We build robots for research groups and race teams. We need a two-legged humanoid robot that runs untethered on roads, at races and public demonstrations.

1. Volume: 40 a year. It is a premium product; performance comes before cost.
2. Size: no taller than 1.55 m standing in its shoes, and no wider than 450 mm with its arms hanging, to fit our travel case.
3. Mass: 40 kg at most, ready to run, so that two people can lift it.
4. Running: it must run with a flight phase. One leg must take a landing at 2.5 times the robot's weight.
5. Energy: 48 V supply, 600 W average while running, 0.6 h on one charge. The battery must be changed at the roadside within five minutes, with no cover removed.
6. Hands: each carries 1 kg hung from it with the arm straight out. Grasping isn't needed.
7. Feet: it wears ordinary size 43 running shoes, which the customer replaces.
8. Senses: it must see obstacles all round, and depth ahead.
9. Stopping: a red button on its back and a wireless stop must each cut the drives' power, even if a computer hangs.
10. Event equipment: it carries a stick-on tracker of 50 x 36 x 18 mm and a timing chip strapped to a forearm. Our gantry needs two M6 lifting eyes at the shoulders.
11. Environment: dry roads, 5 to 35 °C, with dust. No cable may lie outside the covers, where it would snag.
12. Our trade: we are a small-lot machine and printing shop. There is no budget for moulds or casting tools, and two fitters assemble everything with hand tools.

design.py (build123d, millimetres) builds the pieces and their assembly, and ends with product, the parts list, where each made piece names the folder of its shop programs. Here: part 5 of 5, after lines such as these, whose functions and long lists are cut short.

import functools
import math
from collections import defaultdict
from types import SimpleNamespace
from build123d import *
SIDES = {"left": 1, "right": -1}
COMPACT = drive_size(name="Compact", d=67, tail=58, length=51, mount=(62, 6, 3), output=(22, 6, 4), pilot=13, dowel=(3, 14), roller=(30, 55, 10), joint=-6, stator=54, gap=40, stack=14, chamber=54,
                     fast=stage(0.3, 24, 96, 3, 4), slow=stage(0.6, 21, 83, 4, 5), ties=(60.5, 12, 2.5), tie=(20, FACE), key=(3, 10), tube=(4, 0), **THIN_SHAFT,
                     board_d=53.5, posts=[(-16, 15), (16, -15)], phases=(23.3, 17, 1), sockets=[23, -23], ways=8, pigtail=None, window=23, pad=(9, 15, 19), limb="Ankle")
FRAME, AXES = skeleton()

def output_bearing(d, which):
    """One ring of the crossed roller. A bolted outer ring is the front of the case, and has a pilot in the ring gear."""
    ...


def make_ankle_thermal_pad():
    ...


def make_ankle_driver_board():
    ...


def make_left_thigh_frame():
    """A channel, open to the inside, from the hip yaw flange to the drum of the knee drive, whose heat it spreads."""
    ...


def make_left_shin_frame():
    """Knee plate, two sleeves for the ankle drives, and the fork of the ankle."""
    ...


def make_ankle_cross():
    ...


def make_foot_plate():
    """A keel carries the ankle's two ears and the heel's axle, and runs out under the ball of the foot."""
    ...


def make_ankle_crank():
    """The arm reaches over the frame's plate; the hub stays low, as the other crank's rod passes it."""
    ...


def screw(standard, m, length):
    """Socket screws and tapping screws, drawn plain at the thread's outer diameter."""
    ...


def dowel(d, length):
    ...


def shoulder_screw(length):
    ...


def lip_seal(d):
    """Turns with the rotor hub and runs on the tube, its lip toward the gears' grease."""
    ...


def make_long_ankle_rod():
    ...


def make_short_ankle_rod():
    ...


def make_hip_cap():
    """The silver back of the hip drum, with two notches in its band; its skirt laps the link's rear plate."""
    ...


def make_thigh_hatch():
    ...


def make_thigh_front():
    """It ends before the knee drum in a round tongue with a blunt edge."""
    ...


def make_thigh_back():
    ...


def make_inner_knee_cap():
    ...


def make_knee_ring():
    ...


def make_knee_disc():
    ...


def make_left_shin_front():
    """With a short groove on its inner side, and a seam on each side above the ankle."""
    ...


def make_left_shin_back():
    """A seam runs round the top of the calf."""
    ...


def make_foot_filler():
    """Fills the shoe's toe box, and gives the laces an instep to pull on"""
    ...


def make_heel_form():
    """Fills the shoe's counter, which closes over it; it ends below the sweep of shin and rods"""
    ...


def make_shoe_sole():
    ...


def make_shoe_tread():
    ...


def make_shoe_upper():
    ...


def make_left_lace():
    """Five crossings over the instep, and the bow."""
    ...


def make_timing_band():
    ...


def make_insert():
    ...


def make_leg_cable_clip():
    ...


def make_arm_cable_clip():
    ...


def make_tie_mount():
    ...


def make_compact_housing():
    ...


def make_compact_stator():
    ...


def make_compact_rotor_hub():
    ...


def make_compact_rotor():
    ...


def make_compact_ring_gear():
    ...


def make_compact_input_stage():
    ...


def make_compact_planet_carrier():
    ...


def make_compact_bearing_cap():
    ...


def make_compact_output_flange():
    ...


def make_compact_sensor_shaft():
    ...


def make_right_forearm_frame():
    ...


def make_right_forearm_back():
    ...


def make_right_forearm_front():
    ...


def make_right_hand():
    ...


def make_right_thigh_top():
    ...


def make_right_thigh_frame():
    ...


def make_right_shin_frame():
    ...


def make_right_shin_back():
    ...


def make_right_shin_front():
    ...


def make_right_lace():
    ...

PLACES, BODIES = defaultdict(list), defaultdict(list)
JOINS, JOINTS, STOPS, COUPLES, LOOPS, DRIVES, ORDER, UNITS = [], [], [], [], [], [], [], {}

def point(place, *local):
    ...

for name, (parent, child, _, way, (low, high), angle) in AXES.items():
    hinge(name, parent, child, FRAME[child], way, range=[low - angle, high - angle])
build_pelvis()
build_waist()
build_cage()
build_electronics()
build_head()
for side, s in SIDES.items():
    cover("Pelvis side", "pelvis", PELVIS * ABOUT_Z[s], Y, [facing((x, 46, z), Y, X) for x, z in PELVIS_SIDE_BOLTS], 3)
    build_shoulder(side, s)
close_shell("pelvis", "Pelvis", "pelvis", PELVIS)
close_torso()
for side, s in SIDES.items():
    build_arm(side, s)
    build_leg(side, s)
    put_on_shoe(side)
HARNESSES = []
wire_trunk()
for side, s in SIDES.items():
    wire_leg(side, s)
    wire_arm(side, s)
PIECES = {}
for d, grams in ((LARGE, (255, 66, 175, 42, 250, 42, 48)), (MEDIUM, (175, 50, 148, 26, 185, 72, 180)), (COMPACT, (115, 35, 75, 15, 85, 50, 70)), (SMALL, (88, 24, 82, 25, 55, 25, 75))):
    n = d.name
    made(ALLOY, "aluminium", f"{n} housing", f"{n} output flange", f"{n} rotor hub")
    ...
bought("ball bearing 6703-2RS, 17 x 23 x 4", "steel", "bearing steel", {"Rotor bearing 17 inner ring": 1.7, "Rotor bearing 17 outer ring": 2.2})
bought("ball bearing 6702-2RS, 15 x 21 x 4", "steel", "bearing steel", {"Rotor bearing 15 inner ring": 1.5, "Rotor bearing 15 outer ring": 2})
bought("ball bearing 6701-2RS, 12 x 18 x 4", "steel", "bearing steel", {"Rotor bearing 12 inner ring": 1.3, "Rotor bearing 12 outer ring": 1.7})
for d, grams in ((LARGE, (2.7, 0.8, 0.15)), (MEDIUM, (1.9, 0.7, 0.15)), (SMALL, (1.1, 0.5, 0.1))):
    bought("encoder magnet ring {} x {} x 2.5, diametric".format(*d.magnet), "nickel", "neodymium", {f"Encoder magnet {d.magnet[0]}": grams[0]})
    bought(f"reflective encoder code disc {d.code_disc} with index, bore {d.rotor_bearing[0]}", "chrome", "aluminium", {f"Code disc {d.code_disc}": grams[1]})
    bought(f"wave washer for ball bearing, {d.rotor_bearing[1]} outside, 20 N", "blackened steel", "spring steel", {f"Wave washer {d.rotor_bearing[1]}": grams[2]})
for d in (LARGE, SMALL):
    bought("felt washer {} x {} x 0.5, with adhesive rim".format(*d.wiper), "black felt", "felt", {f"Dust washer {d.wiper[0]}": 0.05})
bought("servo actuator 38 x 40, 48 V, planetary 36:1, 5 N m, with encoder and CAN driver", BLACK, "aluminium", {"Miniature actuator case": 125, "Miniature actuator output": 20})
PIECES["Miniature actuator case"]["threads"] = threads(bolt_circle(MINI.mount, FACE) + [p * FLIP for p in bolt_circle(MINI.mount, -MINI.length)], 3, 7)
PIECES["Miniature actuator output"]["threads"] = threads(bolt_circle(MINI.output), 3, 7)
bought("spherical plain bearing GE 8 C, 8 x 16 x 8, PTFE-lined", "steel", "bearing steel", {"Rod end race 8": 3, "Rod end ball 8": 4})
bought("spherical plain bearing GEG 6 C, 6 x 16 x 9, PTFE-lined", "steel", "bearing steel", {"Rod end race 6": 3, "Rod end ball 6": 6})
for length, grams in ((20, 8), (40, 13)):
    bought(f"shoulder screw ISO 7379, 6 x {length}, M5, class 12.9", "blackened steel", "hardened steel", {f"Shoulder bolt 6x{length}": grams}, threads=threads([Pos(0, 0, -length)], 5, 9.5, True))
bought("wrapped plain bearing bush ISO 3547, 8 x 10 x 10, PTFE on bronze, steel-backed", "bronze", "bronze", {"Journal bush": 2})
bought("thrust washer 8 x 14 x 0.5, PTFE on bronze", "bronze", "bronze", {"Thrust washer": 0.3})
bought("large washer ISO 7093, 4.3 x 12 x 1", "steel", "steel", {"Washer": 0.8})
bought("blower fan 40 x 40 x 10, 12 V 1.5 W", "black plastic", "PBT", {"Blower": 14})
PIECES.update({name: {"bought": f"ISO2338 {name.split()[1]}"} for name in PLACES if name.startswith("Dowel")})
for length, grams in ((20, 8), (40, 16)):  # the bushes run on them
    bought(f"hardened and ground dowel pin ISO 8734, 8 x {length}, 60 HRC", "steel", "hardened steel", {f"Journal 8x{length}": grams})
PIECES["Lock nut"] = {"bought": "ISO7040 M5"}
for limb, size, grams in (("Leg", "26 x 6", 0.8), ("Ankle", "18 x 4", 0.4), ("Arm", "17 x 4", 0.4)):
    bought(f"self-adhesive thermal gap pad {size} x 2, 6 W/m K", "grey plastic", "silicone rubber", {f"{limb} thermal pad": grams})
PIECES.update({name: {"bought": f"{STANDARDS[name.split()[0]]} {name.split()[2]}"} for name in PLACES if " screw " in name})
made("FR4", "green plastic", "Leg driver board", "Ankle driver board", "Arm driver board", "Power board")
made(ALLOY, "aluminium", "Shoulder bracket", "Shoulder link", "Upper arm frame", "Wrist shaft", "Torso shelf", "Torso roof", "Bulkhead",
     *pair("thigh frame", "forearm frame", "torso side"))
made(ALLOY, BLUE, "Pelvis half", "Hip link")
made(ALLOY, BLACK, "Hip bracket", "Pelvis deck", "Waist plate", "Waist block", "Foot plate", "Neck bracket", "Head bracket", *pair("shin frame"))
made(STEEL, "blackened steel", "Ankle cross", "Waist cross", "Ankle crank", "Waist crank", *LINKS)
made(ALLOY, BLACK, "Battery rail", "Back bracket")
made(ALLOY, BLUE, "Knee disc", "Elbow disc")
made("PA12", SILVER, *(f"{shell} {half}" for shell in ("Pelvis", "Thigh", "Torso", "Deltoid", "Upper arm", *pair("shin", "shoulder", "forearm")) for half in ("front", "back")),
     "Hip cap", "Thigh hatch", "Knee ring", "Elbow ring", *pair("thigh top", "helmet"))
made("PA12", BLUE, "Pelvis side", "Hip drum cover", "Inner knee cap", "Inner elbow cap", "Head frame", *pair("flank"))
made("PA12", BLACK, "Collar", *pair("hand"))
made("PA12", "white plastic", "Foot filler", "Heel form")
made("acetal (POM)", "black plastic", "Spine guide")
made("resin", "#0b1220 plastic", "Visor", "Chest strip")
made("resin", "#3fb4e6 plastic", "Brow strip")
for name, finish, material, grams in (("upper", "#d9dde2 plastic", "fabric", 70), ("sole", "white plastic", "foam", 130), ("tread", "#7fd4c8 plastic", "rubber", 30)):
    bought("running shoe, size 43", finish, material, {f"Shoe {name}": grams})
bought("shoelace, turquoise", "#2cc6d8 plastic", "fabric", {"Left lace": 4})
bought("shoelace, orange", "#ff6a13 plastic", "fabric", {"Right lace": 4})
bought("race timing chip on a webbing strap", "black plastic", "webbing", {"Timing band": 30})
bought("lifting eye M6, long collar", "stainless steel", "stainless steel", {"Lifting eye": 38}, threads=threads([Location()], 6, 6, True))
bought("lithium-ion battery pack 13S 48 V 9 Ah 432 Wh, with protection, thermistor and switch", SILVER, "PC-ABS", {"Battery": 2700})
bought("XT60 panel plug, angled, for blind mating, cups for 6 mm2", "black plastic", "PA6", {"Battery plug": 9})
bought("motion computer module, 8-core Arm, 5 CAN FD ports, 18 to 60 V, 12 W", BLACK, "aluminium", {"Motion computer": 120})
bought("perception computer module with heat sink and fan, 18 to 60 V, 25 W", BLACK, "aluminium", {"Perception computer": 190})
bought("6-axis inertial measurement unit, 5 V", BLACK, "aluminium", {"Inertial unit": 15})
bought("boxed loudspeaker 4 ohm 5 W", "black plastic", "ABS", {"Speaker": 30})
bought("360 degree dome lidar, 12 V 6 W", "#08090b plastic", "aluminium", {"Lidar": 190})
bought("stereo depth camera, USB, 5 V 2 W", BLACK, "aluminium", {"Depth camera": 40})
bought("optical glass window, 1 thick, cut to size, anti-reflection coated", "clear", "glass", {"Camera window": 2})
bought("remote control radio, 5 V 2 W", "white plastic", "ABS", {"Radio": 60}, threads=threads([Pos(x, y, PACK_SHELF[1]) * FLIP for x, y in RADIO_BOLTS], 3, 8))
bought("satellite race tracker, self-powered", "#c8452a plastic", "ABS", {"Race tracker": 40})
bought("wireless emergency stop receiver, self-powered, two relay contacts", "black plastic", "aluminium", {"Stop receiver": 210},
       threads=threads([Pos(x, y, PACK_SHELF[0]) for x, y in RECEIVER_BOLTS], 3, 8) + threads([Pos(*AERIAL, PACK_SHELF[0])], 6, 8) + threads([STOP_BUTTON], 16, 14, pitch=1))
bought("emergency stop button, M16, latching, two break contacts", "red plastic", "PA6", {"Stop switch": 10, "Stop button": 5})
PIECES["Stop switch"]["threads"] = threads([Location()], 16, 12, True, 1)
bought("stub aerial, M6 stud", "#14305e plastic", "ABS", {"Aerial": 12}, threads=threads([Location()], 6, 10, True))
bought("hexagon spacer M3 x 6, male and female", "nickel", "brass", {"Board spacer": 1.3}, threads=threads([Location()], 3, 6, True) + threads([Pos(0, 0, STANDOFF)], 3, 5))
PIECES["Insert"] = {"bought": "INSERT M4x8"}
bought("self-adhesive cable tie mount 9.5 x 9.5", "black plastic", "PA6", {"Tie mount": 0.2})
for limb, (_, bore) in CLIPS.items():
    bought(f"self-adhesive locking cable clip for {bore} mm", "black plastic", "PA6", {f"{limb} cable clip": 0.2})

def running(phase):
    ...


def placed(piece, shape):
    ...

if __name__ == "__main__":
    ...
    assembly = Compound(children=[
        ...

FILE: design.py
        *placed("Thigh hatch", make_thigh_hatch()),  # Thigh hatch
        *placed("Hip cap", make_hip_cap()),  # Hip cap
        *placed("Left thigh frame", make_left_thigh_frame()),  # Left thigh frame
        *placed("Cap screw M4x20", screw("ISO4762", 4, 20)),  # Cap screw M4x20
        *placed("Thigh back", make_thigh_back()),  # Thigh back
        *placed("Thigh front", make_thigh_front()),  # Thigh front
        *placed("Left shin frame", make_left_shin_frame()),  # Left shin frame
        *placed("Compact housing", make_compact_housing()),  # Compact housing
        *placed("Compact stator", make_compact_stator()),  # Compact stator
        *placed("Compact rotor hub", make_compact_rotor_hub()),  # Compact rotor hub
        *placed("Compact rotor", make_compact_rotor()),  # Compact rotor
        *placed("Compact ring gear", make_compact_ring_gear()),  # Compact ring gear
        *placed("Compact input stage", make_compact_input_stage()),  # Compact input stage
        *placed("Compact planet carrier", make_compact_planet_carrier()),  # Compact planet carrier
        *placed("Compact output bearing inner ring", output_bearing(COMPACT, "inner")),  # Compact output bearing inner ring
        *placed("Compact output bearing outer ring", output_bearing(COMPACT, "outer")),  # Compact output bearing outer ring
        *placed("Compact bearing cap", make_compact_bearing_cap()),  # Compact bearing cap
        *placed("Countersunk screw M2.5x20", screw("ISO10642", 2.5, 20)),  # Countersunk screw M2.5x20
        *placed("Lip seal 4", lip_seal(COMPACT)),  # Lip seal 4
        *placed("Compact output flange", make_compact_output_flange()),  # Compact output flange
        *placed("Dowel 3x14", dowel(3, 14)),  # Dowel 3x14
        *placed("Compact sensor shaft", make_compact_sensor_shaft()),  # Compact sensor shaft
        *placed("Ankle thermal pad", make_ankle_thermal_pad()),  # Ankle thermal pad
        *placed("Ankle driver board", make_ankle_driver_board()),  # Ankle driver board
        *placed("Ankle cross", make_ankle_cross()),  # Ankle cross
        *placed("Journal 8x40", dowel(8, 40)),  # Journal 8x40
        *placed("Foot plate", make_foot_plate()),  # Foot plate
        *placed("Ankle crank", make_ankle_crank()),  # Ankle crank
        *placed("Short ankle rod", make_short_ankle_rod()),  # Short ankle rod
        *placed("Long ankle rod", make_long_ankle_rod()),  # Long ankle rod
        *placed("Shoulder bolt 6x40", shoulder_screw(40)),  # Shoulder bolt 6x40
        *placed("Inner knee cap", make_inner_knee_cap()),  # Inner knee cap
        *placed("Knee ring", make_knee_ring()),  # Knee ring
        *placed("Knee disc", make_knee_disc()),  # Knee disc
        *placed("Left shin back", make_left_shin_back()),  # Left shin back
        *placed("Left shin front", make_left_shin_front()),  # Left shin front
        *placed("Foot filler", make_foot_filler()),  # Foot filler
        *placed("Heel form", make_heel_form()),  # Heel form
        *placed("Insert", make_insert()),  # Insert
        *placed("Shoe upper", make_shoe_upper()),  # Shoe upper
        *placed("Shoe sole", make_shoe_sole()),  # Shoe sole
        *placed("Shoe tread", make_shoe_tread()),  # Shoe tread
        *placed("Left lace", make_left_lace()),  # Left lace
        *placed("Right forearm frame", make_right_forearm_frame()),  # Right forearm frame
        *placed("Right forearm back", make_right_forearm_back()),  # Right forearm back
        *placed("Right forearm front", make_right_forearm_front()),  # Right forearm front
        *placed("Timing band", make_timing_band()),  # Timing band
        *placed("Right hand", make_right_hand()),  # Right hand
        *placed("Right thigh top", make_right_thigh_top()),  # Right thigh top
        *placed("Right thigh frame", make_right_thigh_frame()),  # Right thigh frame
        *placed("Right shin frame", make_right_shin_frame()),  # Right shin frame
        *placed("Right shin back", make_right_shin_back()),  # Right shin back
        *placed("Right shin front", make_right_shin_front()),  # Right shin front
        *placed("Right lace", make_right_lace()),  # Right lace
        *placed("Tie mount", make_tie_mount()),  # Tie mount
        *placed("Leg cable clip", make_leg_cable_clip()),  # Leg cable clip
        *placed("Arm cable clip", make_arm_cable_clip()),  # Arm cable clip
    ])
    product = {
        "name": "Running bipedal humanoid robot", "yearly": 40, "pieces": PIECES, "bodies": BODIES, "joins": JOINS, "joints": JOINTS, "stops": STOPS, "couples": COUPLES, "loops": LOOPS,
        "drives": DRIVES, "order": ORDER, "harnesses": HARNESSES, "balances": True,
        "tools": [{"on": f"{side.title()} hand-1", "at": point(FRAME[f"{side} hand"], 0, -20 * s, -65), "payload_kg": 1} for side, s in SIDES.items()],
        "show": [running(phase) for phase in range(1, 17)] + [{"move": dict.fromkeys(AXES, 0), "seconds": 0.5}],
        "spec": {"grams": 35000, "volts": 48, "watts": 600, "run_hours": 0.6},
    }
